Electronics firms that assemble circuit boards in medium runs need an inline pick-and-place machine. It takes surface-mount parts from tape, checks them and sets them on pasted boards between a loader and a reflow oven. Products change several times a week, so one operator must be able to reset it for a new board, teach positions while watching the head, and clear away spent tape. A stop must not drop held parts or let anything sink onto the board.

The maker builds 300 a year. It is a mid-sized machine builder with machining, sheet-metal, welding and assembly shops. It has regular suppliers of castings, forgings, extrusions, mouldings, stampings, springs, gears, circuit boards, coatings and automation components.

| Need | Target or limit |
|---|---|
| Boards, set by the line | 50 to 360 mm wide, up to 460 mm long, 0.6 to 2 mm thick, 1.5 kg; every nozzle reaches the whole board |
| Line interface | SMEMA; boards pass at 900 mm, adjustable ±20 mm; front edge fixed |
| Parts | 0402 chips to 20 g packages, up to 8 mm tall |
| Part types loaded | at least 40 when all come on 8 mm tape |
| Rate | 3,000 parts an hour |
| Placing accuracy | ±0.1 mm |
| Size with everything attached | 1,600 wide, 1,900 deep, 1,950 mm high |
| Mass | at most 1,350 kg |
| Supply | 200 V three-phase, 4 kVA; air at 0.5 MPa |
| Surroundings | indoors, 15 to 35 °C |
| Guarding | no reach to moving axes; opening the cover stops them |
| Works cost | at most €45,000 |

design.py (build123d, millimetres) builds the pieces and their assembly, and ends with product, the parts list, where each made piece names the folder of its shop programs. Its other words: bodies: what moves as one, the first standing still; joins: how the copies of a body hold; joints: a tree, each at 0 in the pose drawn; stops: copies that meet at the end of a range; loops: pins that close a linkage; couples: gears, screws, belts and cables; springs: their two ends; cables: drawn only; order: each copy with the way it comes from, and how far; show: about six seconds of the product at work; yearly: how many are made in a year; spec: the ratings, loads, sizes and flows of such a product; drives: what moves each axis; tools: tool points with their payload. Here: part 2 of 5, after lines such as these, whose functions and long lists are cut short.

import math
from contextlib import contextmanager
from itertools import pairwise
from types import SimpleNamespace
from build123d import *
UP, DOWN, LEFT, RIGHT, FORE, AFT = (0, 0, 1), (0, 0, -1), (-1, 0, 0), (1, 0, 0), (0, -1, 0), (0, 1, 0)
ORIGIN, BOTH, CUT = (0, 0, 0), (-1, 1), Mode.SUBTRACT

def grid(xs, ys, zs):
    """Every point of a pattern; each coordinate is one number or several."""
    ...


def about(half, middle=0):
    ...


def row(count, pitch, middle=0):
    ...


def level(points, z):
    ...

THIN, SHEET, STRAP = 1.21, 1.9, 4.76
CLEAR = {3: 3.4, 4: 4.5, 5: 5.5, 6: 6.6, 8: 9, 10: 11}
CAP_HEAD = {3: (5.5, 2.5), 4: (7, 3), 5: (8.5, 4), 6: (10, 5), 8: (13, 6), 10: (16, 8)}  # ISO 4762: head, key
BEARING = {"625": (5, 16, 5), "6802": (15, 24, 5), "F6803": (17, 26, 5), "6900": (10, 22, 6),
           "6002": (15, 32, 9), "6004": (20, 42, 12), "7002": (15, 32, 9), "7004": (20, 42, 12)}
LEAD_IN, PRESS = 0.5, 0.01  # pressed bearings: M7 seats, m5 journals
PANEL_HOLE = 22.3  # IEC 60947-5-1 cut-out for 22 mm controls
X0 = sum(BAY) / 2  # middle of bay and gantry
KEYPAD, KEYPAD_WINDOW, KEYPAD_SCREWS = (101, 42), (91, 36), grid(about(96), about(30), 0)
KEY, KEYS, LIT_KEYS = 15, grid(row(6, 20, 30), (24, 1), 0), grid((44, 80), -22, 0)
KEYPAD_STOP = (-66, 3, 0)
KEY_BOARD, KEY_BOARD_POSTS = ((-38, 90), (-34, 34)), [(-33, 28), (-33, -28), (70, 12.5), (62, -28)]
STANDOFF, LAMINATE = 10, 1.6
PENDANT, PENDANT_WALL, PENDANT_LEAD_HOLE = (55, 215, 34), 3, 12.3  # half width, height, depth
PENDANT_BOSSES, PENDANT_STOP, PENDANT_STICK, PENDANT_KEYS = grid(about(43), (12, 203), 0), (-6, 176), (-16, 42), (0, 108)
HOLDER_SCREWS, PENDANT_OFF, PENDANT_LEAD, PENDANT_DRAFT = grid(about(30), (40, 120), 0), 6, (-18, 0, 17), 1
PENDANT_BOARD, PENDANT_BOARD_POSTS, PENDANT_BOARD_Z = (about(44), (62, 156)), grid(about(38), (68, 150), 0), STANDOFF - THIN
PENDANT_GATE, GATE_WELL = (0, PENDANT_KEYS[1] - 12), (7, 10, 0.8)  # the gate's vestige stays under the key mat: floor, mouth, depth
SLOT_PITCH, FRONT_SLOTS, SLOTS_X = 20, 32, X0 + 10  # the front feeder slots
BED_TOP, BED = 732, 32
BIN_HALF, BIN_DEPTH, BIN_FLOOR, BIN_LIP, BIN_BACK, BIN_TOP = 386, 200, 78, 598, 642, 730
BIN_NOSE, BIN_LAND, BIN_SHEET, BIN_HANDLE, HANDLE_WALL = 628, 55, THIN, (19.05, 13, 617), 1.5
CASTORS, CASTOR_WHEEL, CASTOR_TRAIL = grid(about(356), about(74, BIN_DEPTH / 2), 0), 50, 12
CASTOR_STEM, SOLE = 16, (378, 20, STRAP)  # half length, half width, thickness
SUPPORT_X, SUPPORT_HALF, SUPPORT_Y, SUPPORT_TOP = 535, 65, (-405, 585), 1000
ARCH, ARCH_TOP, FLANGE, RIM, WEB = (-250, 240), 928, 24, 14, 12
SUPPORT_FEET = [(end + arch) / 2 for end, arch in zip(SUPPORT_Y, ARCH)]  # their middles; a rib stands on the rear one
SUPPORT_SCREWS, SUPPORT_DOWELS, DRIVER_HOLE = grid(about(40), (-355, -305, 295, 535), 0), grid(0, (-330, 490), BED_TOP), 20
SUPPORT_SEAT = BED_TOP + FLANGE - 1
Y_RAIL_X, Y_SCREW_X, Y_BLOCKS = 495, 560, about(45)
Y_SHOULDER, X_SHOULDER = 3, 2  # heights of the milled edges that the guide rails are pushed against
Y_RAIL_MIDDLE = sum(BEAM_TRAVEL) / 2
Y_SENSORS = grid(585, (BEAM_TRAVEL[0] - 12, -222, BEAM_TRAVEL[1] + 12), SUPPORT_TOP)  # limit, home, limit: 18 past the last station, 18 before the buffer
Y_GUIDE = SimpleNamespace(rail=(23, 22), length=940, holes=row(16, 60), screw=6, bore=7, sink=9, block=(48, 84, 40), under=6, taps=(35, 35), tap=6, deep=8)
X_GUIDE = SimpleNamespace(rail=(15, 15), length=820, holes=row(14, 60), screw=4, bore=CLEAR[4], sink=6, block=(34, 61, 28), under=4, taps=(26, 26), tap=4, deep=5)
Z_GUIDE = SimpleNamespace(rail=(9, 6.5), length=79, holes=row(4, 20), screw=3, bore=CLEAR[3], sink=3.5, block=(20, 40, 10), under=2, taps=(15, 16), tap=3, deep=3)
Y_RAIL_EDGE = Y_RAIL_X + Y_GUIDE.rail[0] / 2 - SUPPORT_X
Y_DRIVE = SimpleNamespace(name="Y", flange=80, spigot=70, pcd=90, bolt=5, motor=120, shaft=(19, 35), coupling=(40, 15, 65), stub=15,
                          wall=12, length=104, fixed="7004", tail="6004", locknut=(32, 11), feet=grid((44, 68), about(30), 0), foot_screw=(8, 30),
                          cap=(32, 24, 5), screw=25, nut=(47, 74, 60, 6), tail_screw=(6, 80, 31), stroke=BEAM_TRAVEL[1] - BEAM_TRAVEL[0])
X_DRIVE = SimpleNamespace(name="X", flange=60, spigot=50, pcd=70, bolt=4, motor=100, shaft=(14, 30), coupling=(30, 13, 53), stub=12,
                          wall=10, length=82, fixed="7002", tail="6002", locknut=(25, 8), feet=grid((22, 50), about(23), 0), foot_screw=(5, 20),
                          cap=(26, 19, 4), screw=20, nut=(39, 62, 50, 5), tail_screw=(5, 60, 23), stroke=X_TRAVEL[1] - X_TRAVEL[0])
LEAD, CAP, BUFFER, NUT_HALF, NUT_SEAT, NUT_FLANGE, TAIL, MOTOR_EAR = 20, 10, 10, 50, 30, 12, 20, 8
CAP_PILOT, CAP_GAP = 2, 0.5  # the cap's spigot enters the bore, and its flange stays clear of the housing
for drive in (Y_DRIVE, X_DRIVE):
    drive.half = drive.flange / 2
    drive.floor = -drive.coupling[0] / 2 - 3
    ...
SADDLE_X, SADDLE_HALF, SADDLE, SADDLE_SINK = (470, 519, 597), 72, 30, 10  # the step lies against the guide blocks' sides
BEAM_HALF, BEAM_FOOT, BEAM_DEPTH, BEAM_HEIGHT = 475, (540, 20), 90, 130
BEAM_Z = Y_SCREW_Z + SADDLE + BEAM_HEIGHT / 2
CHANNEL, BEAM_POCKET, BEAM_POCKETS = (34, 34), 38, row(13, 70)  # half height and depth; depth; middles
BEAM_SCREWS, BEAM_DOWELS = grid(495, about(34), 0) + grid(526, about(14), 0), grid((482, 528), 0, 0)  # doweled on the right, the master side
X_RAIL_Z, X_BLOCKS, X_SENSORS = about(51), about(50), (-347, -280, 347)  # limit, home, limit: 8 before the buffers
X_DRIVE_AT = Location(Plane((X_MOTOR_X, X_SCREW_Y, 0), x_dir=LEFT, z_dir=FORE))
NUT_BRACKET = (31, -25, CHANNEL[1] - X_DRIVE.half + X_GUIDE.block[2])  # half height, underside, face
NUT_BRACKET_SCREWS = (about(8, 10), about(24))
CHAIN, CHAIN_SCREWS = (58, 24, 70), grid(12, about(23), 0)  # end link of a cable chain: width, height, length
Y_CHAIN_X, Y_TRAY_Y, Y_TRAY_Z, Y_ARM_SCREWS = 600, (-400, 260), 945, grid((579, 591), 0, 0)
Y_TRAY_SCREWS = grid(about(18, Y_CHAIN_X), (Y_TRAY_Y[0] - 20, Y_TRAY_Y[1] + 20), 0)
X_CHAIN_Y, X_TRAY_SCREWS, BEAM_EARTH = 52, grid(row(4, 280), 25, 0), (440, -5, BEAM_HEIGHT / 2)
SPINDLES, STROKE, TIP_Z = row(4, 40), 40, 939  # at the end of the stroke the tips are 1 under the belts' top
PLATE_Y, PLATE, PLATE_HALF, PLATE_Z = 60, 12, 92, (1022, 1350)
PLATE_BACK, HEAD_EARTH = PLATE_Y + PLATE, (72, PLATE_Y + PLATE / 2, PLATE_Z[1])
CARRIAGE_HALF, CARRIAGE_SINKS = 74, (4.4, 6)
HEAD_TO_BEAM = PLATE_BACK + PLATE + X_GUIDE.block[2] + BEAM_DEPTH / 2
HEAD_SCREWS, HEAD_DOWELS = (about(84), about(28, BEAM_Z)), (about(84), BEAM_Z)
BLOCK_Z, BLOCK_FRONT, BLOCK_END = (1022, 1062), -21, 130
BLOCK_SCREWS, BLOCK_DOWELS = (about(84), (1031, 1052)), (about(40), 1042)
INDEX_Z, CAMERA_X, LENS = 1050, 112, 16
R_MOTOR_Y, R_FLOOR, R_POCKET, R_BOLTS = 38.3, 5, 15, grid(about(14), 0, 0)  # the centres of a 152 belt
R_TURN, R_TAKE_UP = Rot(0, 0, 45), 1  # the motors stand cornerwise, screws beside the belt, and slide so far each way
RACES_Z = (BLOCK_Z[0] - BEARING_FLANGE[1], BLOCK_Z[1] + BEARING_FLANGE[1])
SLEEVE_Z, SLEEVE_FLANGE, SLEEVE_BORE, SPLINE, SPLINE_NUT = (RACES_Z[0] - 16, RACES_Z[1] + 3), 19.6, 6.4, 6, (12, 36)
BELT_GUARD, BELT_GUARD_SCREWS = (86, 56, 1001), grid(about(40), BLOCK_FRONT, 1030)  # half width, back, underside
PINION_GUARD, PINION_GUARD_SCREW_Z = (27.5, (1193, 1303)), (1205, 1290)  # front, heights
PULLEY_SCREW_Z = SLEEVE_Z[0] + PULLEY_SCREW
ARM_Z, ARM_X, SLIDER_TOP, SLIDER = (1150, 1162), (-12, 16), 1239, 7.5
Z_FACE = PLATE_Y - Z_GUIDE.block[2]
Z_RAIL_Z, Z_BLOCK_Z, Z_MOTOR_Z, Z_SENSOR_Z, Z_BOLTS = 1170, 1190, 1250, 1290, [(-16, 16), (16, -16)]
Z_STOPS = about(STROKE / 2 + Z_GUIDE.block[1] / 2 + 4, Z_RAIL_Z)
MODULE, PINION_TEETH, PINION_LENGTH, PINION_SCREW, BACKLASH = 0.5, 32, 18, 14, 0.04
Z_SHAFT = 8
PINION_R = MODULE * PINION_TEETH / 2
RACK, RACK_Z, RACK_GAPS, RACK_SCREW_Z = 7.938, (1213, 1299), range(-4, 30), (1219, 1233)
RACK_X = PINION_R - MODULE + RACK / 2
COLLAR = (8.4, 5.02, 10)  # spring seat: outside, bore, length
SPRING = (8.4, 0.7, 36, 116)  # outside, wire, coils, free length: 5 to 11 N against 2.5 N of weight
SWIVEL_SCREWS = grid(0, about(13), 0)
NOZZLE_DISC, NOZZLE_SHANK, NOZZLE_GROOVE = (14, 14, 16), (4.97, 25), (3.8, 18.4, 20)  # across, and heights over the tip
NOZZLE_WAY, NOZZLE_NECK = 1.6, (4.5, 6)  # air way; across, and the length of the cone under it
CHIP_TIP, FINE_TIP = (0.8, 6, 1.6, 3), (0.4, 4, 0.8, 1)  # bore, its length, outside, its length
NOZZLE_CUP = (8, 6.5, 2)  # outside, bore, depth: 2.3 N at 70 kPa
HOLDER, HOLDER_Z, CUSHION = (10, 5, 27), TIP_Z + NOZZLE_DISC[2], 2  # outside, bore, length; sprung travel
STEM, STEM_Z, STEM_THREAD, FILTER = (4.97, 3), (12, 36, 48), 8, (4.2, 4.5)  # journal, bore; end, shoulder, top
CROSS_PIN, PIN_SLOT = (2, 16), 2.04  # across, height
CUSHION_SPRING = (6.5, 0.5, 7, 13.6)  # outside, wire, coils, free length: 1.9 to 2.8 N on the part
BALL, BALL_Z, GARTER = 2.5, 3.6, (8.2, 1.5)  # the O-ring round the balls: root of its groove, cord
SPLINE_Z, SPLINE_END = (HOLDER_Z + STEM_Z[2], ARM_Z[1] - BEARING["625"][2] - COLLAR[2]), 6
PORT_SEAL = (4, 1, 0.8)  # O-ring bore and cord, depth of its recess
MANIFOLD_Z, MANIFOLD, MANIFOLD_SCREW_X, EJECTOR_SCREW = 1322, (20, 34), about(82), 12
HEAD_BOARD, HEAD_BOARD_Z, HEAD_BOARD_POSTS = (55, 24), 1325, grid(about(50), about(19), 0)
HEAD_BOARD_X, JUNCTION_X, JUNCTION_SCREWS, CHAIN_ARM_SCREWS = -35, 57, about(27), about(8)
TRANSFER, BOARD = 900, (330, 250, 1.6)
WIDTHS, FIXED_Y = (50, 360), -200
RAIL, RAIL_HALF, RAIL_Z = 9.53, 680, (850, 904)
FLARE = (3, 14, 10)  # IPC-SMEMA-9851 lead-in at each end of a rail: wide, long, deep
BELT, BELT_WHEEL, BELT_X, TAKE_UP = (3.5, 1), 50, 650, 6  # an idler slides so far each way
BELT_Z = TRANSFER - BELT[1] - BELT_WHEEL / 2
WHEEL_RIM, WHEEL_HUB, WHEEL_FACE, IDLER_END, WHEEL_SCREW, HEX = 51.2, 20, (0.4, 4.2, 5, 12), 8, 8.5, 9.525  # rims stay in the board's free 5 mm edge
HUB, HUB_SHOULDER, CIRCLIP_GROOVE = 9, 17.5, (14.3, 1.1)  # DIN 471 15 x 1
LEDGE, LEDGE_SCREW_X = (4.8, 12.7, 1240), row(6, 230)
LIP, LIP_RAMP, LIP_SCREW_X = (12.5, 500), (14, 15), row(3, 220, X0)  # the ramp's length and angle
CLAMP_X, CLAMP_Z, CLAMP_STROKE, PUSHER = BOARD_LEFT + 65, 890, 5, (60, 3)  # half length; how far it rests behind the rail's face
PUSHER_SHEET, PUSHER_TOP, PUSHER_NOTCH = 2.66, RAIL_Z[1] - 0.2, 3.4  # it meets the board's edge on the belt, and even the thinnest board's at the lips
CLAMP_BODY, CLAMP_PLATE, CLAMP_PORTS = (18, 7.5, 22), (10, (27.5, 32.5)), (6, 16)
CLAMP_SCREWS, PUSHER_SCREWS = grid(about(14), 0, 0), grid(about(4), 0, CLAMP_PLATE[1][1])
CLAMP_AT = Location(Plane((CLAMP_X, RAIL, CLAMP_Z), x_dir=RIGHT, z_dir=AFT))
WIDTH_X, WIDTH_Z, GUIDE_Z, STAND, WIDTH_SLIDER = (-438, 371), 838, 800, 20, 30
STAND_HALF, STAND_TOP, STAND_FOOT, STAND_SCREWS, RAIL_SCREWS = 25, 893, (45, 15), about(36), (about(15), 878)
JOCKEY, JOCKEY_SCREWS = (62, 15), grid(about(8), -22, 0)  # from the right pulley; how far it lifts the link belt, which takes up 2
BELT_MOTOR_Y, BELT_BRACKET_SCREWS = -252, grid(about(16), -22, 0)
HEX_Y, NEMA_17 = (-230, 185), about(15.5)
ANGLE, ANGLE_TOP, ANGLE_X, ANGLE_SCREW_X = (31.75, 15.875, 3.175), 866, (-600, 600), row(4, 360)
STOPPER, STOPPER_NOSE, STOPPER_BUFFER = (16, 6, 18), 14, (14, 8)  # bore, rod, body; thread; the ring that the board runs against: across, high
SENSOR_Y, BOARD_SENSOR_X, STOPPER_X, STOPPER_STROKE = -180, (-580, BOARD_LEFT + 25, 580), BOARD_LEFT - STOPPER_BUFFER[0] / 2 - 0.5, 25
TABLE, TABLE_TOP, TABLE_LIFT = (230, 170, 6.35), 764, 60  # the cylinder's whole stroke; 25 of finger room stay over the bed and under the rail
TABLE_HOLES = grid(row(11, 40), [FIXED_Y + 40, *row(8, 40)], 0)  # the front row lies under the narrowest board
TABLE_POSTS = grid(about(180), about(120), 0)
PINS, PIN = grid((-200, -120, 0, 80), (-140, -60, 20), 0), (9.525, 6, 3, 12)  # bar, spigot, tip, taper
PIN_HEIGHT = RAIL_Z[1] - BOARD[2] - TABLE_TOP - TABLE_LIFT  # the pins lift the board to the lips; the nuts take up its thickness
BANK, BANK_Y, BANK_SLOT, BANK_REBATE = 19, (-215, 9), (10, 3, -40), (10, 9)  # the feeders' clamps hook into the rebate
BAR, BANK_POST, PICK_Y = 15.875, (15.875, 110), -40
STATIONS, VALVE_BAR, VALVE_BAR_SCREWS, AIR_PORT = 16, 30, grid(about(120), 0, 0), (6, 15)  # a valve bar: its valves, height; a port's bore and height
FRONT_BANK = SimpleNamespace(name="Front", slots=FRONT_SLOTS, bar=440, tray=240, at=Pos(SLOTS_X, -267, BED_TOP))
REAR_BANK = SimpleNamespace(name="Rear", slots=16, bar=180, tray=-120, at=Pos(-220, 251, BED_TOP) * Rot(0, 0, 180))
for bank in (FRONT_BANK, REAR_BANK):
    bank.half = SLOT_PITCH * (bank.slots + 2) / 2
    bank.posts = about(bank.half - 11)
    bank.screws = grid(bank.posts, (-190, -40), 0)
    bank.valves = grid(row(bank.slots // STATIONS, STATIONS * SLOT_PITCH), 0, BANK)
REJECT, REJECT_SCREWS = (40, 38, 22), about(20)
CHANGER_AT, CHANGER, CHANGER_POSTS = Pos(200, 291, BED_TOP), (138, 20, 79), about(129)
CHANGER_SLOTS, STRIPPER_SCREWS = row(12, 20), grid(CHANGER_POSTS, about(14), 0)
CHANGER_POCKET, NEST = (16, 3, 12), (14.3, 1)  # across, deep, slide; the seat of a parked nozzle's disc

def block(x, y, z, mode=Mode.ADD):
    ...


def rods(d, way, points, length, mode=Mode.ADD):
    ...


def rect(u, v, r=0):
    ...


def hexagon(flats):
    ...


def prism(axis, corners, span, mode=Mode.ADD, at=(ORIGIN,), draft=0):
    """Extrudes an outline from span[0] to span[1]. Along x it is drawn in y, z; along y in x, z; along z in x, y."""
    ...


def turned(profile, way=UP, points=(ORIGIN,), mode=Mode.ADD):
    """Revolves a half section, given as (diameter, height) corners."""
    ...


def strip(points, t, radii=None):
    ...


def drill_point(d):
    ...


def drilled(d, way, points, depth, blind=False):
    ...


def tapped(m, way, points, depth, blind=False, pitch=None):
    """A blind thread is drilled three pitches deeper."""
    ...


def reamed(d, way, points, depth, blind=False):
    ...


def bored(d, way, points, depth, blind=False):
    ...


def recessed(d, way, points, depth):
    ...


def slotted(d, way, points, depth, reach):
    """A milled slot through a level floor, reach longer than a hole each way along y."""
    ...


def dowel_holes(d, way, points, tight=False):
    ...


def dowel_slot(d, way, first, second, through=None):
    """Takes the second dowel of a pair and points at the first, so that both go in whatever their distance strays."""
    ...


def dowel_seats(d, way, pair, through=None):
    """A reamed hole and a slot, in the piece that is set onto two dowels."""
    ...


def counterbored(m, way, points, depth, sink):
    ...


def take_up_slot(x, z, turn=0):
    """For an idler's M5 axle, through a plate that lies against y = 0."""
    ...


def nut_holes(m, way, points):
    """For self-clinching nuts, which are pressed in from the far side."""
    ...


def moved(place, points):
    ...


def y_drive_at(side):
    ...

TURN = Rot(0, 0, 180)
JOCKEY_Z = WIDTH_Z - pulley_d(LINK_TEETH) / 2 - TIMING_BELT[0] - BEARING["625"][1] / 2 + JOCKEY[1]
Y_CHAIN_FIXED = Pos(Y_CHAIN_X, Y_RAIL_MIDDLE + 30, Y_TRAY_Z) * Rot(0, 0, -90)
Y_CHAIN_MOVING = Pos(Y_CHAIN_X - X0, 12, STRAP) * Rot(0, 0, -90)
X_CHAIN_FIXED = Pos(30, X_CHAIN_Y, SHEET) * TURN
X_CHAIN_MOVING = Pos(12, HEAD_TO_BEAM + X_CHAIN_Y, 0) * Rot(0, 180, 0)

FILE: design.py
# ================================================================ Keypad and pendant
def make_keypad_plate():
    with BuildPart() as plate:
        prism("z", rect(about(KEYPAD[0]), about(KEYPAD[1]), 3), (0, SHEET))
        prism("z", rect(about(KEY / 2 + 0.5), about(KEY / 2 + 0.5), 1.5), (0, SHEET), CUT, at=KEYS + LIT_KEYS)
        rods(PANEL_HOLE, UP, [KEYPAD_STOP], SHEET, CUT)
        rods(CLEAR[3], UP, KEYPAD_SCREWS, SHEET, CUT)
        drilled(4.2, DOWN, level(KEY_BOARD_POSTS, SHEET), SHEET)  # self-clinching standoffs
    return plate.part


def make_key_board():
    with BuildPart() as board:
        block(*KEY_BOARD, (0, LAMINATE))
        rods(3.2, UP, level(KEY_BOARD_POSTS, 0), LAMINATE, CUT)
    return board.part


def pendant_form(inset):
    half, height, depth = PENDANT
    with BuildPart() as form:
        prism("z", rect(about(half - inset), (inset, height - inset), 9 - inset), (0, depth - inset), draft=PENDANT_DRAFT)
        fillet(form.edges().group_by(Axis.Z)[-1], PENDANT_WALL + 1 - inset)
    return form.part


def make_pendant_case():
    depth, wall, (floor, mouth, sunk) = PENDANT[2], PENDANT_WALL, GATE_WELL
    with BuildPart() as case:
        add(pendant_form(0))
        add(pendant_form(wall), mode=CUT)
        turned([(0, 0), (5.8, 0), (6.4, depth - wall), (0, depth - wall)], UP, PENDANT_BOSSES)
        drilled(2.3, UP, PENDANT_BOSSES, 10, blind=True)
        turned([(0, 0), (mouth + wall, 0), (floor + wall, sunk), (0, sunk)], DOWN, level([PENDANT_GATE], depth - wall))  # keeps the wall even under the gate's well
        turned([(0, 0), (mouth, 0), (floor, sunk), (0, sunk)], DOWN, level([PENDANT_GATE], depth), CUT)
        rods(PANEL_HOLE, DOWN, level([PENDANT_STOP, PENDANT_STICK], depth), wall, CUT)
        block(about(12), about(2, PENDANT_KEYS[1]), (depth - wall, depth), CUT)  # for the key mat's tail
        rods(PENDANT_LEAD_HOLE, AFT, [PENDANT_LEAD], wall + 1, CUT)
    return case.part


def make_pendant_back():
    with BuildPart() as back:
        prism("z", rect(about(PENDANT[0]), (0, PENDANT[1]), 9), (-THIN, 0))
        rods(3.2, DOWN, PENDANT_BOSSES, THIN, CUT)
        drilled(4.2, DOWN, PENDANT_BOARD_POSTS, THIN)  # self-clinching standoffs
    return back.part


def make_pendant_board():
    """Scans keys and joystick, and sends them down the lead as a serial line."""
    with BuildPart() as board:
        block(*PENDANT_BOARD, (0, LAMINATE))
        rods(3.2, UP, PENDANT_BOARD_POSTS, LAMINATE, CUT)
    return board.part


def make_pendant_holder():
    reach = PENDANT_OFF + PENDANT[2] + 0.5 + SHEET
    shelf = [((z - PENDANT_OFF) * math.tan(math.radians(PENDANT_DRAFT)) - SHEET, z) for z in (reach, 0)]
    wing, lip = PENDANT[0] + SHEET + 0.5, 21
    with BuildPart() as holder:
        prism("x", strip([(lip, reach), *shelf, (140, 0)], SHEET), about(wing - 2 * SHEET))
        prism("y", strip([(-wing, 24), (-wing, 0), (wing, 0), (wing, 24)], SHEET), (70, 140))
        rods(CLEAR[4], UP, HOLDER_SCREWS, SHEET, CUT)
        block(about(10.5, PENDANT_LEAD[0]), (-SHEET, lip), (12, reach), CUT)  # the lead hangs through
    return holder.part


# ================================================================ Bin
def make_bin_front():
    """Lip, front and floor in one."""
    line = [(-22, BIN_LIP - 22), (-22, BIN_LIP), (0, BIN_LIP), (0, BIN_FLOOR), (BIN_DEPTH, BIN_FLOOR)]
    with BuildPart() as front:
        prism("x", strip(line, BIN_SHEET), about(BIN_HALF))
        rods(CLEAR[8], UP, level(CASTORS, BIN_FLOOR), BIN_SHEET, CUT)
    return front.part


def make_bin_back():
    with BuildPart() as back:
        prism("x", strip([(BIN_DEPTH, BIN_FLOOR + BIN_SHEET), (BIN_DEPTH, BIN_BACK - BIN_SHEET), (BIN_DEPTH + 14, BIN_BACK - BIN_SHEET)], BIN_SHEET), about(BIN_HALF))
    return back.part


def make_bin_side():
    with BuildPart() as side:
        prism("x", [(0, BIN_FLOOR), (BIN_DEPTH, BIN_FLOOR), (BIN_DEPTH, BIN_TOP, 4), (BIN_DEPTH - BIN_LAND, BIN_TOP, 10), (0, BIN_NOSE, 6)], about(SHEET / 2))
        rods(4, RIGHT, [(-SHEET / 2, *BIN_HANDLE[1:])], SHEET, CUT)  # vents the handle for welding
    return side.part


def make_bin_sole():
    """Spreads the load of two castor stems over the thin floor."""
    length, half, thick = SOLE
    with BuildPart() as sole:
        prism("z", rect(about(length), about(half), 5), (0, thick))
        rods(CLEAR[8], UP, [(x, 0, 0) for x, *_ in CASTORS[::2]], thick, CUT)
    return sole.part


def make_bin_handle():
    with BuildPart() as handle:
        rods(BIN_HANDLE[0], RIGHT, [(-BIN_HALF, 0, 0)], 2 * BIN_HALF)
        rods(BIN_HANDLE[0] - 2 * HANDLE_WALL, RIGHT, [(-BIN_HALF, 0, 0)], 2 * BIN_HALF, CUT)
    return handle.part


# ================================================================ Y axis
def support_casting(stock=0):
    """A ribbed bridge over the conveyor, parted along its web; stock is left on top and feet."""
    (y0, y1), (a0, a1) = SUPPORT_Y, ARCH
    low, high = BED_TOP + FLANGE, SUPPORT_TOP - FLANGE
    foot, top = BED_TOP - max(stock, 2), SUPPORT_TOP + max(stock, 2)
    rib = SUPPORT_FEET[1]
    pockets = [((y0 + RIM, a0 - RIM), (low, high)), ((a1 + RIM, rib - WEB / 2), (low, high)), ((rib + WEB / 2, y1 - RIM), (low, high))]
    pockets += [(about(76, y), (ARCH_TOP + RIM, high)) for y in row(3, 165, (a0 + a1) / 2)]
    with BuildPart() as casting:
        for side in BOTH:
            prism("x", [(y0, foot), (a0, foot), (a0, ARCH_TOP, 20), (a1, ARCH_TOP, 20), (a1, foot), (y1, foot), (y1, top), (y0, top)], (0, side * SUPPORT_HALF), draft=1.2)
            for ys, zs in pockets:
                prism("x", rect(ys, zs, 12), (side * SUPPORT_HALF, side * WEB / 2), CUT, draft=2)
        floors = [f for f in casting.faces().filter_by(Axis.X) if abs(abs(f.center().X) - WEB / 2) < 0.01]
        fillet([e for f in floors for e in f.edges()], 5)
    return casting.part


def y_support(side):
    here = Pos(-side * SUPPORT_X, 0)
    drive = here * y_drive_at(side)
    with BuildPart() as support:
        add(support_casting())
        block(about(SUPPORT_HALF + 1), (SUPPORT_Y[0] - 1, SUPPORT_Y[1] + 1), (BED_TOP, SUPPORT_TOP), Mode.INTERSECT)
        for x, y, _ in SUPPORT_SCREWS:  # milled seats for the screw heads
            prism("x", rect(about(20, y), (SUPPORT_SEAT, SUPPORT_SEAT + 22), 9.525), (x * 0.75, x * 1.7), CUT)
        drilled(CLEAR[10], UP, level(SUPPORT_SCREWS, BED_TOP), SUPPORT_SEAT - BED_TOP)
        drilled(DRIVER_HOLE, DOWN, level(SUPPORT_SCREWS, SUPPORT_TOP), FLANGE + 2)  # for the screws and their driver
        block((-side * SUPPORT_HALF, side * Y_RAIL_EDGE), SUPPORT_Y, (SUPPORT_TOP - Y_SHOULDER, SUPPORT_TOP), CUT)
        tapped(6, DOWN, moved(here, grid(side * Y_RAIL_X, [Y_RAIL_MIDDLE + y for y in Y_GUIDE.holes], SUPPORT_TOP - Y_SHOULDER)), 14, blind=True)
        dowel_seats(8, UP, SUPPORT_DOWELS)
        dowel_holes(4, DOWN, moved(drive, Y_DRIVE.dowels + Y_DRIVE.tail_dowels), tight=True)
        tapped(8, DOWN, level(moved(drive, Y_DRIVE.feet), SUPPORT_TOP), 15, blind=True)
        tapped(6, DOWN, level(moved(drive, tail_screws(Y_DRIVE)), SUPPORT_TOP), 15, blind=True)
        if side > 0:
            tapped(8, DOWN, moved(here, Y_SENSORS), FLANGE + 2, pitch=1)
    return support.part


def make_left_support():
    return y_support(-1)


def make_right_support():
    return y_support(1)


def cap_screws(drive, x):
    return grid(x, about(drive.cap[1]), about(drive.cap[1]))


def tail_screws(drive):
    return grid(drive.end + TAIL / 2, about(drive.tail_screw[2]), drive.tail_top)


def drive_housing(drive):
    """Carries the motor on its spigot and the fixed bearing pair, with the coupling between them."""
    _, outside, width = BEARING[drive.fixed]
    wall, face = 2 * width + 4, drive.length + CAP_PILOT
    with BuildPart() as housing:
        block((0, face), about(drive.half), about(drive.half))
        block((drive.wall, drive.length - wall), about(drive.half), (drive.floor, drive.half), CUT)
        bored(drive.spigot, RIGHT, [ORIGIN], 4, blind=True)
        bored(drive.coupling[0] + 4, RIGHT, [(4, 0, 0)], drive.wall - 4)
        bored(outside, LEFT, [(face, 0, 0)], 2 * width + CAP_PILOT, blind=True)
        bored(outside - 5, LEFT, [(drive.length - 2 * width, 0, 0)], 4)
        tapped(drive.bolt, RIGHT, [p for p in drive.bolts if p[2] > 0], drive.wall)
        tapped(drive.bolt, RIGHT, [p for p in drive.bolts if p[2] < 0], 10, blind=True)
        tapped(drive.cap[2], LEFT, cap_screws(drive, face), 10, blind=True)
        drilled(CLEAR[drive.foot_screw[0]], UP, level(drive.feet, -drive.half), drive.half + drive.floor)
        reamed(4, UP, drive.dowels[:1], drive.half + drive.floor)
        dowel_slot(4, UP, *drive.dowels)
    return housing.part


def bearing_cap(drive):
    """Its spigot clamps the outer rings of the fixed pair against their shoulder; origin on the rings."""
    outside, spigot = BEARING[drive.fixed][1], CAP_PILOT + CAP_GAP
    with BuildPart() as cap:
        prism("x", rect(about(drive.cap[0]), about(drive.cap[0]), 5), (spigot, CAP))
        rods(outside - 0.1, RIGHT, [ORIGIN], spigot)
        bored(outside - 7, RIGHT, [ORIGIN], CAP)
        drilled(CLEAR[drive.cap[2]], RIGHT, cap_screws(drive, spigot), CAP - spigot)
    return cap.part


def tail_housing(drive):
    """The far bearing floats in it, so that the screw can grow."""
    _, outside, width = BEARING[drive.tail]
    with BuildPart() as housing:
        block((0, TAIL), about(drive.half), (-drive.half, drive.tail_top))
        bored(outside, LEFT, [(TAIL, 0, 0)], width + 2, blind=True)
        bored(drive.screw + 3, LEFT, [(TAIL - width - 2, 0, 0)], TAIL - width - 2)
        drilled(CLEAR[drive.tail_screw[0]], DOWN, moved(Pos(-drive.end, 0), tail_screws(drive)), drive.half + drive.tail_top)
        dowel_seats(4, UP, moved(Pos(-drive.end, 0), drive.tail_dowels))
    return housing.part


def make_y_drive_housing():
    return drive_housing(Y_DRIVE)


def make_y_bearing_cap():
    return bearing_cap(Y_DRIVE)


def make_y_tail_housing():
    return tail_housing(Y_DRIVE)


def saddle_screws():
    return [p for y in Y_BLOCKS for p in grid(about(Y_GUIDE.taps[0] / 2, Y_RAIL_X), about(Y_GUIDE.taps[1] / 2, y), SADDLE)]


def make_y_saddle():
    """Joins two guide blocks, a ball nut and one end of the beam."""
    with BuildPart() as saddle:
        inner, step, outer = SADDLE_X
        block((inner, step), about(SADDLE_HALF), (-Y_SHOULDER, SADDLE))
        block((step, outer), about(NUT_SEAT), about(SADDLE))
        bored(Y_DRIVE.nut[0], AFT, [(Y_SCREW_X, -NUT_SEAT, 0)], 2 * NUT_SEAT)
        for end in BOTH:
            tapped(6, (0, -end, 0), grid([Y_SCREW_X + x for x in Y_DRIVE.nut_holes[0]], end * NUT_SEAT, Y_DRIVE.nut_holes[1]), 15, blind=True)
        counterbored(6, DOWN, saddle_screws(), SADDLE + Y_SHOULDER, SADDLE_SINK)
        dowel_holes(8, DOWN, level(BEAM_DOWELS, SADDLE), tight=True)
        tapped(8, DOWN, level(BEAM_SCREWS, SADDLE), 17, blind=True)
        tapped(4, DOWN, level(Y_ARM_SCREWS, SADDLE), 8.5, blind=True)
    return saddle.part


def make_y_chain_tray():
    (y0, y1), top, foot = Y_TRAY_Y, Y_TRAY_Z - STRAP, BED_TOP
    with BuildPart() as tray:
        prism("x", strip([(y0 - 32, foot), (y0, foot), (y0, top), (y1, top), (y1, foot), (y1 + 32, foot)], STRAP), about(30, Y_CHAIN_X))
        drilled(CLEAR[5], DOWN, level(Y_TRAY_SCREWS, foot + STRAP), STRAP)
        tapped(4, DOWN, moved(Y_CHAIN_FIXED, CHAIN_SCREWS), STRAP)
    return tray.part


def make_y_chain_arm():
    with BuildPart() as arm:
        prism("z", rect((Y_ARM_SCREWS[0][0] - 9, Y_CHAIN_X - X0 + 32), about(20), 4), (0, STRAP))
        rods(CLEAR[4], UP, Y_ARM_SCREWS, STRAP, CUT)
        tapped(4, DOWN, moved(Y_CHAIN_MOVING, CHAIN_SCREWS), STRAP)
    return arm.part


# ================================================================ X axis, about the middle of the beam
def beam_outline(stock=0):
    x, toe, z, instep = BEAM_HALF + stock, BEAM_FOOT[0] + stock, BEAM_HEIGHT / 2 + stock, BEAM_FOOT[1] - BEAM_HEIGHT / 2 + stock
    return [(-toe, -z), (toe, -z), (toe, instep), (x, instep, 10), (x, z), (-x, z), (-x, instep, 10), (-toe, instep)]


def beam_pockets(beam):
    """Triangular pockets in the back leave a lattice of ribs."""
    z, end = BEAM_HEIGHT / 2 - 13, BEAM_HALF - 12
    for k, x in enumerate(BEAM_POCKETS):
        way = 1 if k % 2 else -1
        corners = [(max(x - 56, -end), way * z, 8), (min(x + 56, end), way * z, 8), (x, -way * z, 8)]
        prism("y", corners, (BEAM_DEPTH / 2, BEAM_DEPTH / 2 - BEAM_POCKET), CUT, draft=2)
    floors = [f for f in beam.faces().filter_by(Axis.Y) if abs(f.center().Y - BEAM_DEPTH / 2 + BEAM_POCKET) < 0.01]
    fillet([e for f in floors for e in f.edges()], 4)


def make_x_beam():
    face, floor = -BEAM_DEPTH / 2, CHANNEL[1] - BEAM_DEPTH / 2
    with BuildPart() as beam:
        prism("y", beam_outline(), about(BEAM_DEPTH / 2))
        block(about(BEAM_HALF), (face - X_SHOULDER, face), about(X_RAIL_Z[1] - X_GUIDE.rail[0] / 2))
        block(about(BEAM_HALF), (face - X_SHOULDER, floor), about(CHANNEL[0]), CUT)
        beam_pockets(beam)
        tapped(4, AFT, grid(X_GUIDE.holes, face, X_RAIL_Z), 9, blind=True)
        tapped(5, AFT, moved(X_DRIVE_AT, level(X_DRIVE.feet + tail_screws(X_DRIVE), -X_DRIVE.half)), 10, blind=True)
        tapped(8, AFT, grid(X_SENSORS, floor, 0), BEAM_DEPTH - CHANNEL[1] - BEAM_POCKET, pitch=1)
        tapped(4, DOWN, level(X_TRAY_SCREWS, BEAM_HEIGHT / 2) + [BEAM_EARTH], 7.5, blind=True)
        drilled(9, DOWN, level(moved(X_CHAIN_FIXED, CHAIN_SCREWS)[1:], BEAM_HEIGHT / 2), 5, blind=True)  # room for a nut of the chain tray
        drilled(CLEAR[8], UP, level(BEAM_SCREWS + moved(TURN, BEAM_SCREWS), -BEAM_HEIGHT / 2), BEAM_FOOT[1])
        dowel_seats(8, UP, level(BEAM_DOWELS[::-1], -BEAM_HEIGHT / 2))
        dowel_holes(4, AFT, moved(X_DRIVE_AT, X_DRIVE.dowels + X_DRIVE.tail_dowels), tight=True)
    return beam.part


def make_x_drive_housing():
    return drive_housing(X_DRIVE)


def make_x_bearing_cap():
    return bearing_cap(X_DRIVE)


def make_x_tail_housing():
    return tail_housing(X_DRIVE)


def make_x_nut_bracket():
    half, under, face = NUT_BRACKET
    with BuildPart() as bracket:
        block(about(NUT_SEAT), about(half), (under, face))
        bored(X_DRIVE.nut[0], RIGHT, [(-NUT_SEAT, 0, 0)], 2 * NUT_SEAT)
        tapped(5, RIGHT, grid(-NUT_SEAT, *X_DRIVE.nut_holes), 15, blind=True)
        tapped(5, DOWN, grid(*NUT_BRACKET_SCREWS, face), 12, blind=True)
    return bracket.part


def carriage_screws():
    return [p for x in X_BLOCKS for z in X_RAIL_Z for p in grid(about(X_GUIDE.taps[1] / 2, x), PLATE_BACK, about(X_GUIDE.taps[0] / 2, BEAM_Z + z))]


def carriage_nut_screws():
    return grid([-x for x in NUT_BRACKET_SCREWS[0]], PLATE_BACK, [BEAM_Z + z for z in NUT_BRACKET_SCREWS[1]])


def make_carriage():
    with BuildPart() as carriage:
        prism("y", rect(about(PLATE_HALF), about(CARRIAGE_HALF, BEAM_Z), 6), (PLATE_BACK, PLATE_BACK + PLATE))
        counterbored(4, AFT, carriage_screws(), PLATE, CARRIAGE_SINKS[0])
        counterbored(5, AFT, carriage_nut_screws(), PLATE, CARRIAGE_SINKS[1])
        tapped(5, FORE, grid(HEAD_SCREWS[0], PLATE_BACK + PLATE, HEAD_SCREWS[1]), PLATE)
        reamed(4 - PRESS, AFT, grid(HEAD_DOWELS[0], PLATE_BACK, HEAD_DOWELS[1]), PLATE)
    return carriage.part


def make_x_chain_tray():
    near, far = about(38, X_CHAIN_Y)
    with BuildPart() as tray:
        prism("x", strip([(near, 22), (near, 0), (far, 0), (far, 22)], SHEET), about(BEAM_HALF - 15))
        rods(CLEAR[4], UP, X_TRAY_SCREWS, SHEET, CUT)
        nut_holes(4, DOWN, moved(X_CHAIN_FIXED, CHAIN_SCREWS))
    return tray.part


def make_x_chain_arm():
    with BuildPart() as arm:
        prism("z", rect(about(28), (PLATE_Y - 2, HEAD_TO_BEAM + X_CHAIN_Y + 32), 4), (0, STRAP))
        rods(CLEAR[4], UP, grid(CHAIN_ARM_SCREWS, PLATE_Y + PLATE / 2, 0), STRAP, CUT)
        tapped(4, UP, moved(X_CHAIN_MOVING, CHAIN_SCREWS), STRAP)
    return arm.part


# ================================================================ Head
HEAD_BOARD_AT = Location(Plane((HEAD_BOARD_X, PLATE_BACK, HEAD_BOARD_Z), x_dir=LEFT, z_dir=AFT))


def make_head_plate():
    with BuildPart() as plate:
        prism("y", rect(about(PLATE_HALF), PLATE_Z, 3), (PLATE_Y, PLATE_BACK))
        bored(30, FORE, grid(SPINDLES, PLATE_BACK, Z_MOTOR_Z), PLATE)
        threes = [(x + u, PLATE_Y, Z_MOTOR_Z + v) for x in SPINDLES for u, v in Z_BOLTS] + moved(HEAD_BOARD_AT, level(HEAD_BOARD_POSTS, -PLATE))
        threes += grid(SPINDLES, PLATE_Y, [*Z_STOPS, *(Z_RAIL_Z + z for z in Z_GUIDE.holes)])
        tapped(3, AFT, threes + grid([JUNCTION_X + x for x in JUNCTION_SCREWS], PLATE_Y, HEAD_BOARD_Z), PLATE)
        tapped(4, AFT, grid(MANIFOLD_SCREW_X, PLATE_Y, MANIFOLD_Z + 11), PLATE)
        tapped(5, AFT, grid([x + RACK_X for x in SPINDLES], PLATE_Y, Z_SENSOR_Z), PLATE, pitch=0.5)
        drilled(CLEAR[5], FORE, grid(HEAD_SCREWS[0], PLATE_BACK, HEAD_SCREWS[1]) + grid(BLOCK_SCREWS[0], PLATE_BACK, BLOCK_SCREWS[1]), PLATE)
        for xs, z in (HEAD_DOWELS, BLOCK_DOWELS):
            dowel_seats(4, FORE, grid(xs, PLATE_BACK, z), through=PLATE)
        tapped(4, DOWN, grid(CHAIN_ARM_SCREWS, PLATE_Y + PLATE / 2, PLATE_Z[1]) + [HEAD_EARTH], 9, blind=True)
        for side in BOTH:
            tapped(3, (-side, 0, 0), grid(side * PLATE_HALF, PLATE_Y + PLATE / 2, PINION_GUARD_SCREW_Z), 7, blind=True)
    return plate.part


def make_spindle_block():
    low, high = BLOCK_Z
    with BuildPart() as housing:
        prism("z", rect((-PLATE_HALF, BLOCK_END), (BLOCK_FRONT, PLATE_Y), 3), BLOCK_Z)
        prism("z", rect(about(R_POCKET), about(R_POCKET), 6), (low + R_FLOOR, high), CUT, at=[Pos(x, R_MOTOR_Y) * R_TURN for x in SPINDLES])
        bored(BEARING["F6803"][1] - PRESS, DOWN, grid(SPINDLES, 0, high), high - low)
        tapped(3, AFT, BELT_GUARD_SCREWS, 7, blind=True)
        slotted(20.1, UP, grid(SPINDLES, R_MOTOR_Y, low), R_FLOOR, R_TAKE_UP)
        slotted(CLEAR[3], UP, [p for x in SPINDLES for p in moved(Pos(x, R_MOTOR_Y, low), R_BOLTS)], R_FLOOR, R_TAKE_UP)
        reamed(LENS, DOWN, [(CAMERA_X, 0, high)], high - low)
        tapped(3, LEFT, [(BLOCK_END, 0, INDEX_Z)], BLOCK_END - CAMERA_X - LENS / 2 + 1)
        tapped(5, AFT, grid(SPINDLES, BLOCK_FRONT, INDEX_Z), 8.5, pitch=0.5)
        tapped(5, FORE, grid(BLOCK_SCREWS[0], PLATE_Y, BLOCK_SCREWS[1]), 10, blind=True)
        dowel_holes(4, FORE, grid(BLOCK_DOWELS[0], PLATE_Y, BLOCK_DOWELS[1]), tight=True)
    return housing.part

def make_belt_guard():
    """A pan under the rotation belts."""
    half, back, under = BELT_GUARD
    front, rim, edge = BLOCK_FRONT - THIN, BLOCK_Z[0] - 2, 2 * THIN + 0.6
    with BuildPart() as guard:
        prism("x", strip([(front, BELT_GUARD_SCREWS[0][2] + 6), (front, under), (back, under), (back, rim)], THIN), about(half - edge))
        prism("y", strip([(-half, rim), (-half, under), (half, under), (half, rim)], THIN), (front + edge, back - edge))
        rods(HOLDER[0] + 2.5, UP, grid(SPINDLES, 0, under), THIN, CUT)
        rods(CLEAR[3], FORE, BELT_GUARD_SCREWS, THIN, CUT)
    return guard.part


def make_pinion_guard():
    """Boxes in racks and pinions; the lift arms pass through slots in its floor."""
    (front, (low, high)), half, edge = PINION_GUARD, PLATE_HALF + THIN, 2 * THIN + 0.6
    with BuildPart() as guard:
        prism("x", strip([(front, high), (front, low), (PLATE_Y - 1, low)], THIN), about(half - edge))
        for x in SPINDLES:
            block((x + ARM_X[0] - 1, x + ARM_X[1] + 1), (Z_FACE - SLIDER - 4.5, PLATE_Y), (low, low + THIN), CUT)
        prism("z", strip([(-half, PLATE_BACK), (-half, front), (half, front), (half, PLATE_BACK)], THIN), (low + edge, high))
        rods(CLEAR[3], RIGHT, grid(-half, PLATE_Y + PLATE / 2, PINION_GUARD_SCREW_Z), 2 * half, CUT)
    return guard.part


def make_sleeve():
    """Turns in two ball bearings and holds the spline nut; origin at its lower end."""
    length, shoulder, d = SLEEVE_Z[1] - SLEEVE_Z[0], RACES_Z[1] - SLEEVE_Z[0], BEARING["F6803"][0] + PRESS
    bore, deep = SPLINE_NUT
    with BuildPart() as sleeve:
        turned([(bore + 0.6, 0), (d - 1, 0), (d, 0.5), (d, shoulder), (SLEEVE_FLANGE, shoulder), (SLEEVE_FLANGE, length),
                (SLEEVE_BORE, length), (SLEEVE_BORE, deep), (bore, deep), (bore, 0.3)])
        drilled(3.1, AFT, grid(0, -d / 2, PULLEY_SCREW_Z - SLEEVE_Z[0]), 4)  # the pulley's screw keys sleeve and nut
        drilled(4, AFT, grid(0, -d / 2, INDEX_Z - SLEEVE_Z[0]), 2, blind=True)  # index mark
    return sleeve.part


def slider_screws():
    return grid(about(Z_GUIDE.taps[0] / 2), Z_FACE - SLIDER, about(Z_GUIDE.taps[1] / 2, Z_BLOCK_Z))


def make_lift_arm():
    """Rides on a miniature guide, carries the rack, and holds the top of the spindle in a ball bearing."""
    _, seat, width = BEARING["625"]
    low, high = ARM_Z
    with BuildPart() as arm:
        prism("x", [(-18, low), (Z_FACE, low), (Z_FACE, SLIDER_TOP), (Z_FACE - SLIDER, SLIDER_TOP), (Z_FACE - SLIDER, high, 8), (-18, high)], ARM_X)
        bored(seat, DOWN, [(0, 0, high)], width, blind=True)
        drilled(13, UP, [(0, 0, low)], high - low - width)
        tapped(3, UP, level(SWIVEL_SCREWS, low), high - low)
        drilled(CLEAR[3], FORE, moved(Pos(0, SLIDER), slider_screws()) + grid(RACK_X, Z_FACE, RACK_SCREW_Z), SLIDER)
    return arm.part


def make_rack():
    """Origin on the pitch line, level with the pinion; the teeth point to -x."""
    slope, half = math.tan(math.radians(20)), math.pi * MODULE / 4 + BACKLASH / 2
    mouth, root = half + MODULE * slope, half - 1.25 * MODULE * slope
    with BuildPart() as rack:
        block((-MODULE, RACK - MODULE), about(RACK / 2), [z - Z_MOTOR_Z for z in RACK_Z])
        prism("y", [(-MODULE, -mouth), (1.25 * MODULE, -root), (1.25 * MODULE, root), (-MODULE, mouth)], about(RACK / 2), CUT,
              at=grid(0, 0, [k * math.pi * MODULE for k in RACK_GAPS]))
        tapped(3, AFT, grid(RACK / 2 - MODULE, -RACK / 2, [z - Z_MOTOR_Z for z in RACK_SCREW_Z]), RACK)
    return rack.part


def make_pinion():
    base = PINION_R * math.cos(math.radians(20))

    def half_angle(r):
        roll = [math.acos(base / max(v, base)) for v in (PINION_R, r)]
        return (math.pi * MODULE / 2 - BACKLASH) / (2 * PINION_R) + math.tan(roll[0]) - roll[0] - math.tan(roll[1]) + roll[1]

    radii = [PINION_R - 1.25 * MODULE, base, PINION_R - 0.3 * MODULE, PINION_R + 0.35 * MODULE, PINION_R + MODULE]
    flanks = [(r, -half_angle(r)) for r in radii] + [(r, half_angle(r)) for r in radii[::-1]]
    turns = [2 * math.pi * k / PINION_TEETH for k in range(PINION_TEETH)]
    with BuildPart() as pinion:
        prism("z", [(r * math.cos(t + a), r * math.sin(t + a)) for t in turns for r, a in flanks], (0, PINION_LENGTH))
        rods(Z_SHAFT, UP, [ORIGIN], PINION_LENGTH, CUT)
        tapped(3, RIGHT, [(-radii[-1], 0, PINION_SCREW)], 5)
    return pinion.part


def make_spring_seat():
    outside, bore, length = COLLAR
    with BuildPart() as seat:
        turned([(bore, 0), (outside, 0), (outside, length - 0.5), (outside - 1, length), (bore, length)])
    return seat.part


def make_return_spring():
    """Lifts the spindle when its motor is off."""
    with BuildPart() as spring:
        turned(rect((SPRING[0] - 2 * SPRING[1], SPRING[0]), (0, SPLINE_Z[1] - SLEEVE_Z[1])))
    return spring.part


def make_holder_stem():
    """Screws onto the spline shaft over a filter. The holder slides on it; at rest its pin is centred by the slot's round end."""
    (journal, bore), (end, shoulder, top), head = STEM, STEM_Z, HOLDER[0]
    thread_end, floor = top - STEM_THREAD, top - SPLINE_END - FILTER[1]
    with BuildPart() as stem:
        turned([(bore, end), (journal - 0.6, end), (journal, end + 0.3), (journal, shoulder), (head, shoulder), (head, top),
                (5, top), (5, thread_end), (FILTER[0], thread_end), (FILTER[0], floor), (bore, floor)])
        with BuildSketch(Plane.XZ):
            with Locations((0, CROSS_PIN[1] + CUSHION / 2)):
                SlotCenterToCenter(CUSHION, PIN_SLOT, rotation=90)
        extrude(amount=journal, both=True, mode=CUT)
    return stem.part


def make_cushion_spring():
    """Sets the force with which a part is picked and placed."""
    outside, wire, *_ = CUSHION_SPRING
    with BuildPart() as spring:
        turned(rect((outside - 2 * wire, outside), (0, STEM_Z[1] - HOLDER[2])))
    return spring.part


def make_nozzle_holder():
    """An O-ring presses two balls into the nozzle's groove, which hold it with 4 N; the points of their holes keep them in."""
    (d, bore, length), (root, cord) = HOLDER, GARTER
    low, high = about(cord / 2 + 0.05, BALL_Z)
    with BuildPart() as holder:
        turned([(bore + 2, 0), (d - 1, 0), (d, 0.5), (d, low), (root, low), (root, high), (d, high), (d, length), (bore, length), (bore, 1)])
        for side in BOTH:
            drilled(BALL + 0.1, (0, -side, 0), [(0, side * d / 2, BALL_Z)], (d - bore) / 2, blind=True)
        reamed(CROSS_PIN[0] - PRESS, AFT, [(0, -d / 2, CROSS_PIN[1])], d)
    return holder.part


def nozzle(tip):
    """Origin at the tip. The disc is the camera's background, and the changer strips the nozzle by it."""
    (disc, under, top), (shank, end), (root, low, high) = NOZZLE_DISC, NOZZLE_SHANK, NOZZLE_GROOVE
    with BuildPart() as piece:
        turned([*tip, (disc, under), (disc, top), (shank, top), (shank, low), (root, low), (root, high),
                (shank, high + (shank - root) / 2), (shank, end - 0.5), (shank - 1, end), (NOZZLE_WAY, end)])
    return piece.part


def pointed_nozzle(bore, step, tip, land):
    neck, cone = NOZZLE_NECK
    return nozzle([(NOZZLE_WAY, step), (bore, step - drill_point(NOZZLE_WAY - bore)), (bore, 0), (tip, 0), (tip, land), (neck, land + cone), (neck, NOZZLE_DISC[1])])


def make_fine_nozzle():
    """For 0402 and 0603 chips."""
    return pointed_nozzle(*FINE_TIP)


def make_chip_nozzle():
    """For parts from 0805 up to a third of a gram."""
    return pointed_nozzle(*CHIP_TIP)


def make_cup_nozzle():
    """For packages up to 20 g."""
    (outside, bore, depth), wide = NOZZLE_CUP, NOZZLE_WAY
    return nozzle([(wide, depth + drill_point(bore - wide)), (bore, depth), (bore, 0), (outside, 0), (outside, NOZZLE_DISC[1])])


def make_manifold():
    """Feeds the four ejectors from one gallery; origin in the middle of its back."""
    depth, height = MANIFOLD
    with BuildPart() as manifold:
        block(about(PLATE_HALF - 2), (-depth, 0), about(height / 2))
        for end in BOTH:
            mouth = [(end * (PLATE_HALF - 2), -depth / 2, 0)]
            drilled(9, (-end, 0, 0), mouth, PLATE_HALF - 2)
            tapped(10, (-end, 0, 0), mouth, 9, blind=True, pitch=1)
        drilled(3, AFT, grid(SPINDLES, -depth, 0), depth / 2)
        recessed(PORT_SEAL[0] + 2 * PORT_SEAL[1], AFT, grid(SPINDLES, -depth, 0), PORT_SEAL[2])
        tapped(3, AFT, grid(SPINDLES, -depth, about(EJECTOR_SCREW)), 8, blind=True)
        drilled(CLEAR[4], AFT, grid(MANIFOLD_SCREW_X, -depth, 11), depth)
    return manifold.part


def make_head_board():
    with BuildPart() as board:
        block(about(HEAD_BOARD[0]), about(HEAD_BOARD[1]), (0, LAMINATE))
        rods(3.2, UP, HEAD_BOARD_POSTS, LAMINATE, CUT)
    return board.part


# ================================================================ Conveyor and support table
LEDGE_Z, ANGLE_SCREW_Z = TRANSFER - BELT[1] - LEDGE[1] / 2, ANGLE_TOP - 10


def conveyor_rail(side):
    """y = 0 is the face that guides the board; the metal lies to that side of it."""
    way, (wide, long, deep) = (0, side, 0), FLARE
    with BuildPart() as rail:
        prism("y", rect(about(RAIL_HALF), RAIL_Z, 4), (0, side * RAIL))
        for end in BOTH:
            prism("z", [(end * RAIL_HALF, 0), (end * RAIL_HALF, side * wide), (end * (RAIL_HALF - long), 0)], (RAIL_Z[1] - deep, RAIL_Z[1]), CUT)
        take_up_slot(-BELT_X, BELT_Z)
        reamed(BEARING["6802"][1] + 0.03, way, [(BELT_X, 0, BELT_Z)], RAIL)  # room for retaining compound
        tapped(5, way, grid([x + u for x in WIDTH_X for u in RAIL_SCREWS[0]], 0, RAIL_SCREWS[1]), RAIL)
        tapped(3, way, grid(LEDGE_SCREW_X, 0, LEDGE_Z), RAIL)
        tapped(3, DOWN, grid(LIP_SCREW_X, side * RAIL / 2, RAIL_Z[1]), 6, blind=True)
        if side < 0:
            tapped(4, way, grid(ANGLE_SCREW_X, 0, ANGLE_SCREW_Z), RAIL)
        else:
            block(about(PUSHER[0] + 1, CLAMP_X), (0, RAIL), (RAIL_Z[1] - PUSHER_NOTCH, RAIL_Z[1]), CUT)
            tapped(3, FORE, moved(CLAMP_AT, CLAMP_SCREWS), RAIL)
    return rail.part


def make_fixed_rail():
    return conveyor_rail(-1)


def make_moving_rail():
    return conveyor_rail(1)


def make_belt_ledge():
    with BuildPart() as ledge:
        Box(LEDGE[2], LEDGE[0], LEDGE[1])
        drilled(CLEAR[3], AFT, grid(LEDGE_SCREW_X, -LEDGE[0] / 2, 0), LEDGE[0])
    return ledge.part


def make_edge_pusher():
    """Reaches through the moving rail, just under its lip, and presses the board against the fixed rail."""
    (half, nose), (neck, (_, seat)) = PUSHER, CLAMP_PLATE
    back, top, sheet = RAIL + seat, PUSHER_TOP, PUSHER_SHEET
    side = [(half, nose, 2), (half, RAIL + 5, 2), (neck, back - 6)]
    with BuildPart() as pusher:
        prism("x", strip([(back + sheet, CLAMP_Z - 7), (back + sheet, top), (back - 10, top)], sheet), about(neck))
        prism("z", side + [(-c[0], *c[1:]) for c in side[::-1]], (top - sheet, top))
        rods(4, AFT, moved(Pos(-CLAMP_X, 0) * CLAMP_AT, PUSHER_SCREWS), sheet, CUT)  # wide, so that its height can be set
    return pusher.part


def make_guide_lip():
    """The datum that the board's top is lifted against; its ends are bent up to lead a bowed board in."""
    (width, length), (run, angle) = LIP, LIP_RAMP
    end, rise = length / 2, run * math.tan(math.radians(angle))
    with BuildPart() as lip:
        prism("y", strip([(-end, rise), (run - end, 0), (end - run, 0), (end, rise)], SHEET), (RAIL / 2 - width, RAIL / 2))
        rods(CLEAR[3], UP, grid([x - X0 for x in LIP_SCREW_X], 0, 0), SHEET, CUT)
    return lip.part


def make_conveyor_stand():
    (toe, foot), half = STAND_FOOT, STAND_HALF
    _, seat, width = BEARING["6900"]
    side = [(toe, BED_TOP), (toe, BED_TOP + foot), (half, BED_TOP + foot, 5), (half, STAND_TOP, 4)]
    with BuildPart() as stand:
        prism("y", side + [(-c[0], *c[1:]) for c in side[::-1]], (0, STAND))
        bored(seat - PRESS, AFT, [(0, 0, WIDTH_Z)], width, blind=True)
        drilled(18, AFT, [(0, 0, WIDTH_Z)], STAND)
        reamed(12, AFT, [(0, 0, GUIDE_Z)], STAND)
        counterbored(5, FORE, grid(RAIL_SCREWS[0], STAND, RAIL_SCREWS[1]), STAND, 3)
        tapped(5, LEFT, [(half, STAND / 2, GUIDE_Z)], half - 4)
        drilled(CLEAR[6], UP, grid(STAND_SCREWS, STAND / 2, BED_TOP), foot)
    return stand.part


def make_width_slider():
    with BuildPart() as slider:
        prism("y", rect(about(STAND_HALF), (GUIDE_Z - 18, STAND_TOP), 4), (0, WIDTH_SLIDER))
        bored(22, FORE, [(0, WIDTH_SLIDER, WIDTH_Z)], WIDTH_SLIDER)
        bored(21, FORE, [(0, WIDTH_SLIDER, GUIDE_Z)], WIDTH_SLIDER)  # LM12UU
        counterbored(5, FORE, grid(RAIL_SCREWS[0], WIDTH_SLIDER, RAIL_SCREWS[1]), WIDTH_SLIDER, 13)
        tapped(5, LEFT, [(STAND_HALF, WIDTH_SLIDER / 2, WIDTH_Z)], STAND_HALF - 10)
    return slider.part


def make_jockey_bracket():
    """Carries the roller that tensions the link belt."""
    with BuildPart() as bracket:
        prism("x", strip([(-34, BED_TOP), (0, BED_TOP), (0, JOCKEY_Z + TAKE_UP + 10)], STRAP), about(17))
        take_up_slot(0, JOCKEY_Z, 90)
        rods(CLEAR[5], UP, level(JOCKEY_SCREWS, BED_TOP), STRAP, CUT)
    return bracket.part


def wheel_tread(end):
    near, rim, web, _ = WHEEL_FACE
    return [(BELT_WHEEL, near), (BELT_WHEEL, rim), (WHEEL_RIM, rim), (WHEEL_RIM, web), (WHEEL_HUB, web), (WHEEL_HUB, end)]


def make_belt_idler():
    """z = 0 is the rail's face."""
    near, seat, width = WHEEL_FACE[0], BEARING["625"][1] - PRESS, BEARING["625"][2]
    with BuildPart() as idler:
        turned([(seat + 0.6, near), *wheel_tread(IDLER_END), (13, IDLER_END), (13, width + 1), (seat, width + 1), (seat, near + 0.3)])
    return idler.part


def make_belt_pulley():
    """Its hub turns in the rail's bearing, and it slides along the hexagon shaft; z = 0 is the rail's face."""
    near, *_, far = WHEEL_FACE
    hub, width, (root, groove) = BEARING["6802"][0] + PRESS, BEARING["6802"][2], CIRCLIP_GROOVE
    with BuildPart() as pulley:
        turned([(0, -HUB), (hub - 1, -HUB), (hub, 0.5 - HUB), (hub, -width - groove), (root, -width - groove), (root, -width), (hub, -width), (hub, 0),
                (HUB_SHOULDER, 0), (HUB_SHOULDER, near), *wheel_tread(far), (0, far)])
        prism("z", hexagon(HEX + 0.1), (-HUB, far), CUT)
        tapped(3, FORE, [(0, WHEEL_HUB / 2, WHEEL_SCREW)], (WHEEL_HUB - HEX) / 2)
    return pulley.part


def make_hexagon_shaft():
    with BuildPart() as shaft:
        prism("z", hexagon(HEX), (0, HEX_Y[1] - HEX_Y[0]))
    return shaft.part


def make_belt_motor_bracket():
    with BuildPart() as bracket:
        prism("x", strip([(-34, BED_TOP), (STRAP, BED_TOP), (STRAP, BELT_Z + 24)], STRAP), about(25))
        rods(22.5, AFT, [(0, 0, BELT_Z)], STRAP, CUT)  # NEMA 17
        rods(CLEAR[3], AFT, grid(NEMA_17, 0, [BELT_Z + z for z in NEMA_17]), STRAP, CUT)
        rods(CLEAR[5], UP, level(BELT_BRACKET_SCREWS, BED_TOP), STRAP, CUT)
    return bracket.part


def make_sensor_angle():
    """Carries the board sensors and the stopper. Origin at its heel; it is fitted with +y down."""
    reach, drop, wall = ANGLE
    z = SENSOR_Y - FIXED_Y
    with BuildPart() as angle:
        prism("x", [(0, 0), (drop, 0), (drop, wall), (wall, wall), (wall, reach), (0, reach)], ANGLE_X)
        drilled(CLEAR[4], UP, grid(ANGLE_SCREW_X, ANGLE_TOP - ANGLE_SCREW_Z, 0), wall)
        tapped(5, AFT, grid(BOARD_SENSOR_X, 0, z), wall, pitch=0.5)
        drilled(STOPPER_NOSE + 0.5, AFT, [(STOPPER_X, 0, z)], wall)
    return angle.part


def make_support_table():
    with BuildPart() as table:
        prism("z", rect(about(TABLE[0]), about(TABLE[1]), 10), (-TABLE[2], 0))
        rods(PIN[1] + 0.3, DOWN, TABLE_HOLES, TABLE[2], CUT)
        drilled(CLEAR[5], DOWN, TABLE_POSTS, TABLE[2])
        drilled(CLEAR[10], DOWN, [ORIGIN], TABLE[2])
    return table.part


def make_support_pin():
    bar, spigot, tip, taper = PIN
    with BuildPart() as pin:
        turned([(0, -spigot), (spigot - 1, -spigot), (spigot, 0.5 - spigot), (spigot, 0), (bar, 0), (bar, PIN_HEIGHT - taper), (tip, PIN_HEIGHT), (0, PIN_HEIGHT)])
    return pin.part


# ================================================================ Feeder banks and nozzle changer
def valve_bar_screws(bank):
    return [p for at in bank.valves for p in moved(Pos(at), VALVE_BAR_SCREWS)]


def bank_plate(bank):
    width, depth, end = BANK_SLOT
    slots = row(bank.slots, SLOT_PITCH)
    with BuildPart() as plate:
        block(about(bank.half), BANK_Y, (0, BANK))
        with BuildSketch(Plane.XY.offset(BANK)):
            with Locations(*[(x, BANK_Y[0]) for x in slots]):
                SlotCenterToCenter(2 * (end - BANK_Y[0]), width, rotation=90)
        extrude(amount=-depth, mode=CUT)
        block(about(bank.half), (BANK_Y[0], BANK_Y[0] + BANK_REBATE[0]), (0, BANK_REBATE[1]), CUT)
        tapped(6, DOWN, grid(bank.posts, 0, BANK), BANK)
        tapped(4, DOWN, valve_bar_screws(bank), 10, blind=True)
        counterbored(6, DOWN, level(bank.screws, BANK), BANK, 7)
    return plate.part


def bank_bar(bank):
    """Locates the nose pin of each feeder."""
    with BuildPart() as bar:
        Box(2 * bank.bar, BAR, BAR)
        reamed(4, AFT, grid(row(bank.slots, SLOT_PITCH), -BAR / 2, 0), BAR)
        drilled(CLEAR[6], DOWN, grid(bank.posts, 0, BAR / 2), BAR)
        tapped(3, FORE, grid([bank.tray + x for x in REJECT_SCREWS], BAR / 2, 0), 7, blind=True)
    return bar.part


def make_front_bank():
    return bank_plate(FRONT_BANK)


def make_rear_bank():
    return bank_plate(REAR_BANK)


def make_front_bank_bar():
    return bank_bar(FRONT_BANK)


def make_rear_bank_bar():
    return bank_bar(REAR_BANK)


def make_bank_post():
    flats, height = BANK_POST
    with BuildPart() as post:
        prism("z", hexagon(flats), (0, height))
        tapped(6, UP, [ORIGIN], 14, blind=True)
        tapped(6, DOWN, [(0, 0, height)], 14, blind=True)
    return post.part


def make_reject_tray():
    half, depth, height = REJECT
    edge = 2 * THIN + 0.6
    with BuildPart() as tray:
        prism("x", strip([(0, height), (0, 0), (depth, 0), (depth, 10)], THIN), about(half - edge))
        prism("y", strip([(-half, 10), (-half, 0), (half, 0), (half, 10)], THIN), (edge, depth - edge))
        rods(CLEAR[3], AFT, grid(REJECT_SCREWS, 0, height - 6), THIN, CUT)
    return tray.part


def make_nozzle_changer():
    half, depth, height = CHANGER
    across, deep, slide = CHANGER_POCKET
    with BuildPart() as changer:
        prism("z", rect(about(half), about(depth), 3), (0, height))
        for width, down in ((across, deep), (NOZZLE_CUP[0] + 1, NOZZLE_DISC[1] + deep + 1)):
            with BuildSketch(Plane.XY.offset(height)):
                with Locations(*[(x, 0) for x in CHANGER_SLOTS]):
                    SlotCenterToCenter(slide, width, rotation=90)
            extrude(amount=-down, mode=CUT)
        rods(NEST[0], DOWN, grid(CHANGER_SLOTS, -slide / 2, height - deep), NEST[1], CUT)
        counterbored(6, DOWN, grid(CHANGER_POSTS, 0, height), height, height - 16)
        tapped(3, DOWN, level(STRIPPER_SCREWS, height), 7, blind=True)
    return changer.part


def make_stripper_plate():
    """A nozzle goes in at the wide end of its keyhole; the head slides it under the narrow end, sets it in its nest and lifts off."""
    across, _, slide = CHANGER_POCKET
    with BuildPart() as plate:
        prism("z", rect(about(CHANGER[0]), about(CHANGER[1]), 3), (0, THIN))
        rods(across - 1, UP, grid(CHANGER_SLOTS, slide / 2, 0), THIN, CUT)
        prism("z", rect(about(6), (-slide / 2 - 7, slide / 2), 5), (0, THIN), CUT, at=grid(CHANGER_SLOTS, 0, 0))
        rods(CLEAR[3], UP, STRIPPER_SCREWS, THIN, CUT)
    return plate.part


# ================================================================ Standard parts
def revolved(profile, way=UP):
    with BuildPart() as piece:
        turned(profile, way)
    return piece.part


def make_ring(bore, outside, low, high):
    return revolved(rect((bore, outside), (low, high)))


def shank(m, length):
    tip = min(0.12 * m, 0.6)
    return [(0, -length), (m - 2 * tip, -length), (m, tip - length), (m, 0)]


def make_cap_screw(m, length):
    head, key = CAP_HEAD[m]
    with BuildPart() as screw:
        turned(shank(m, length) + [(head, 0), (head, 0.9 * m), (0.9 * head, m), (0, m)])
        prism("z", hexagon(key), (0.45 * m, m), CUT)
    return screw.part
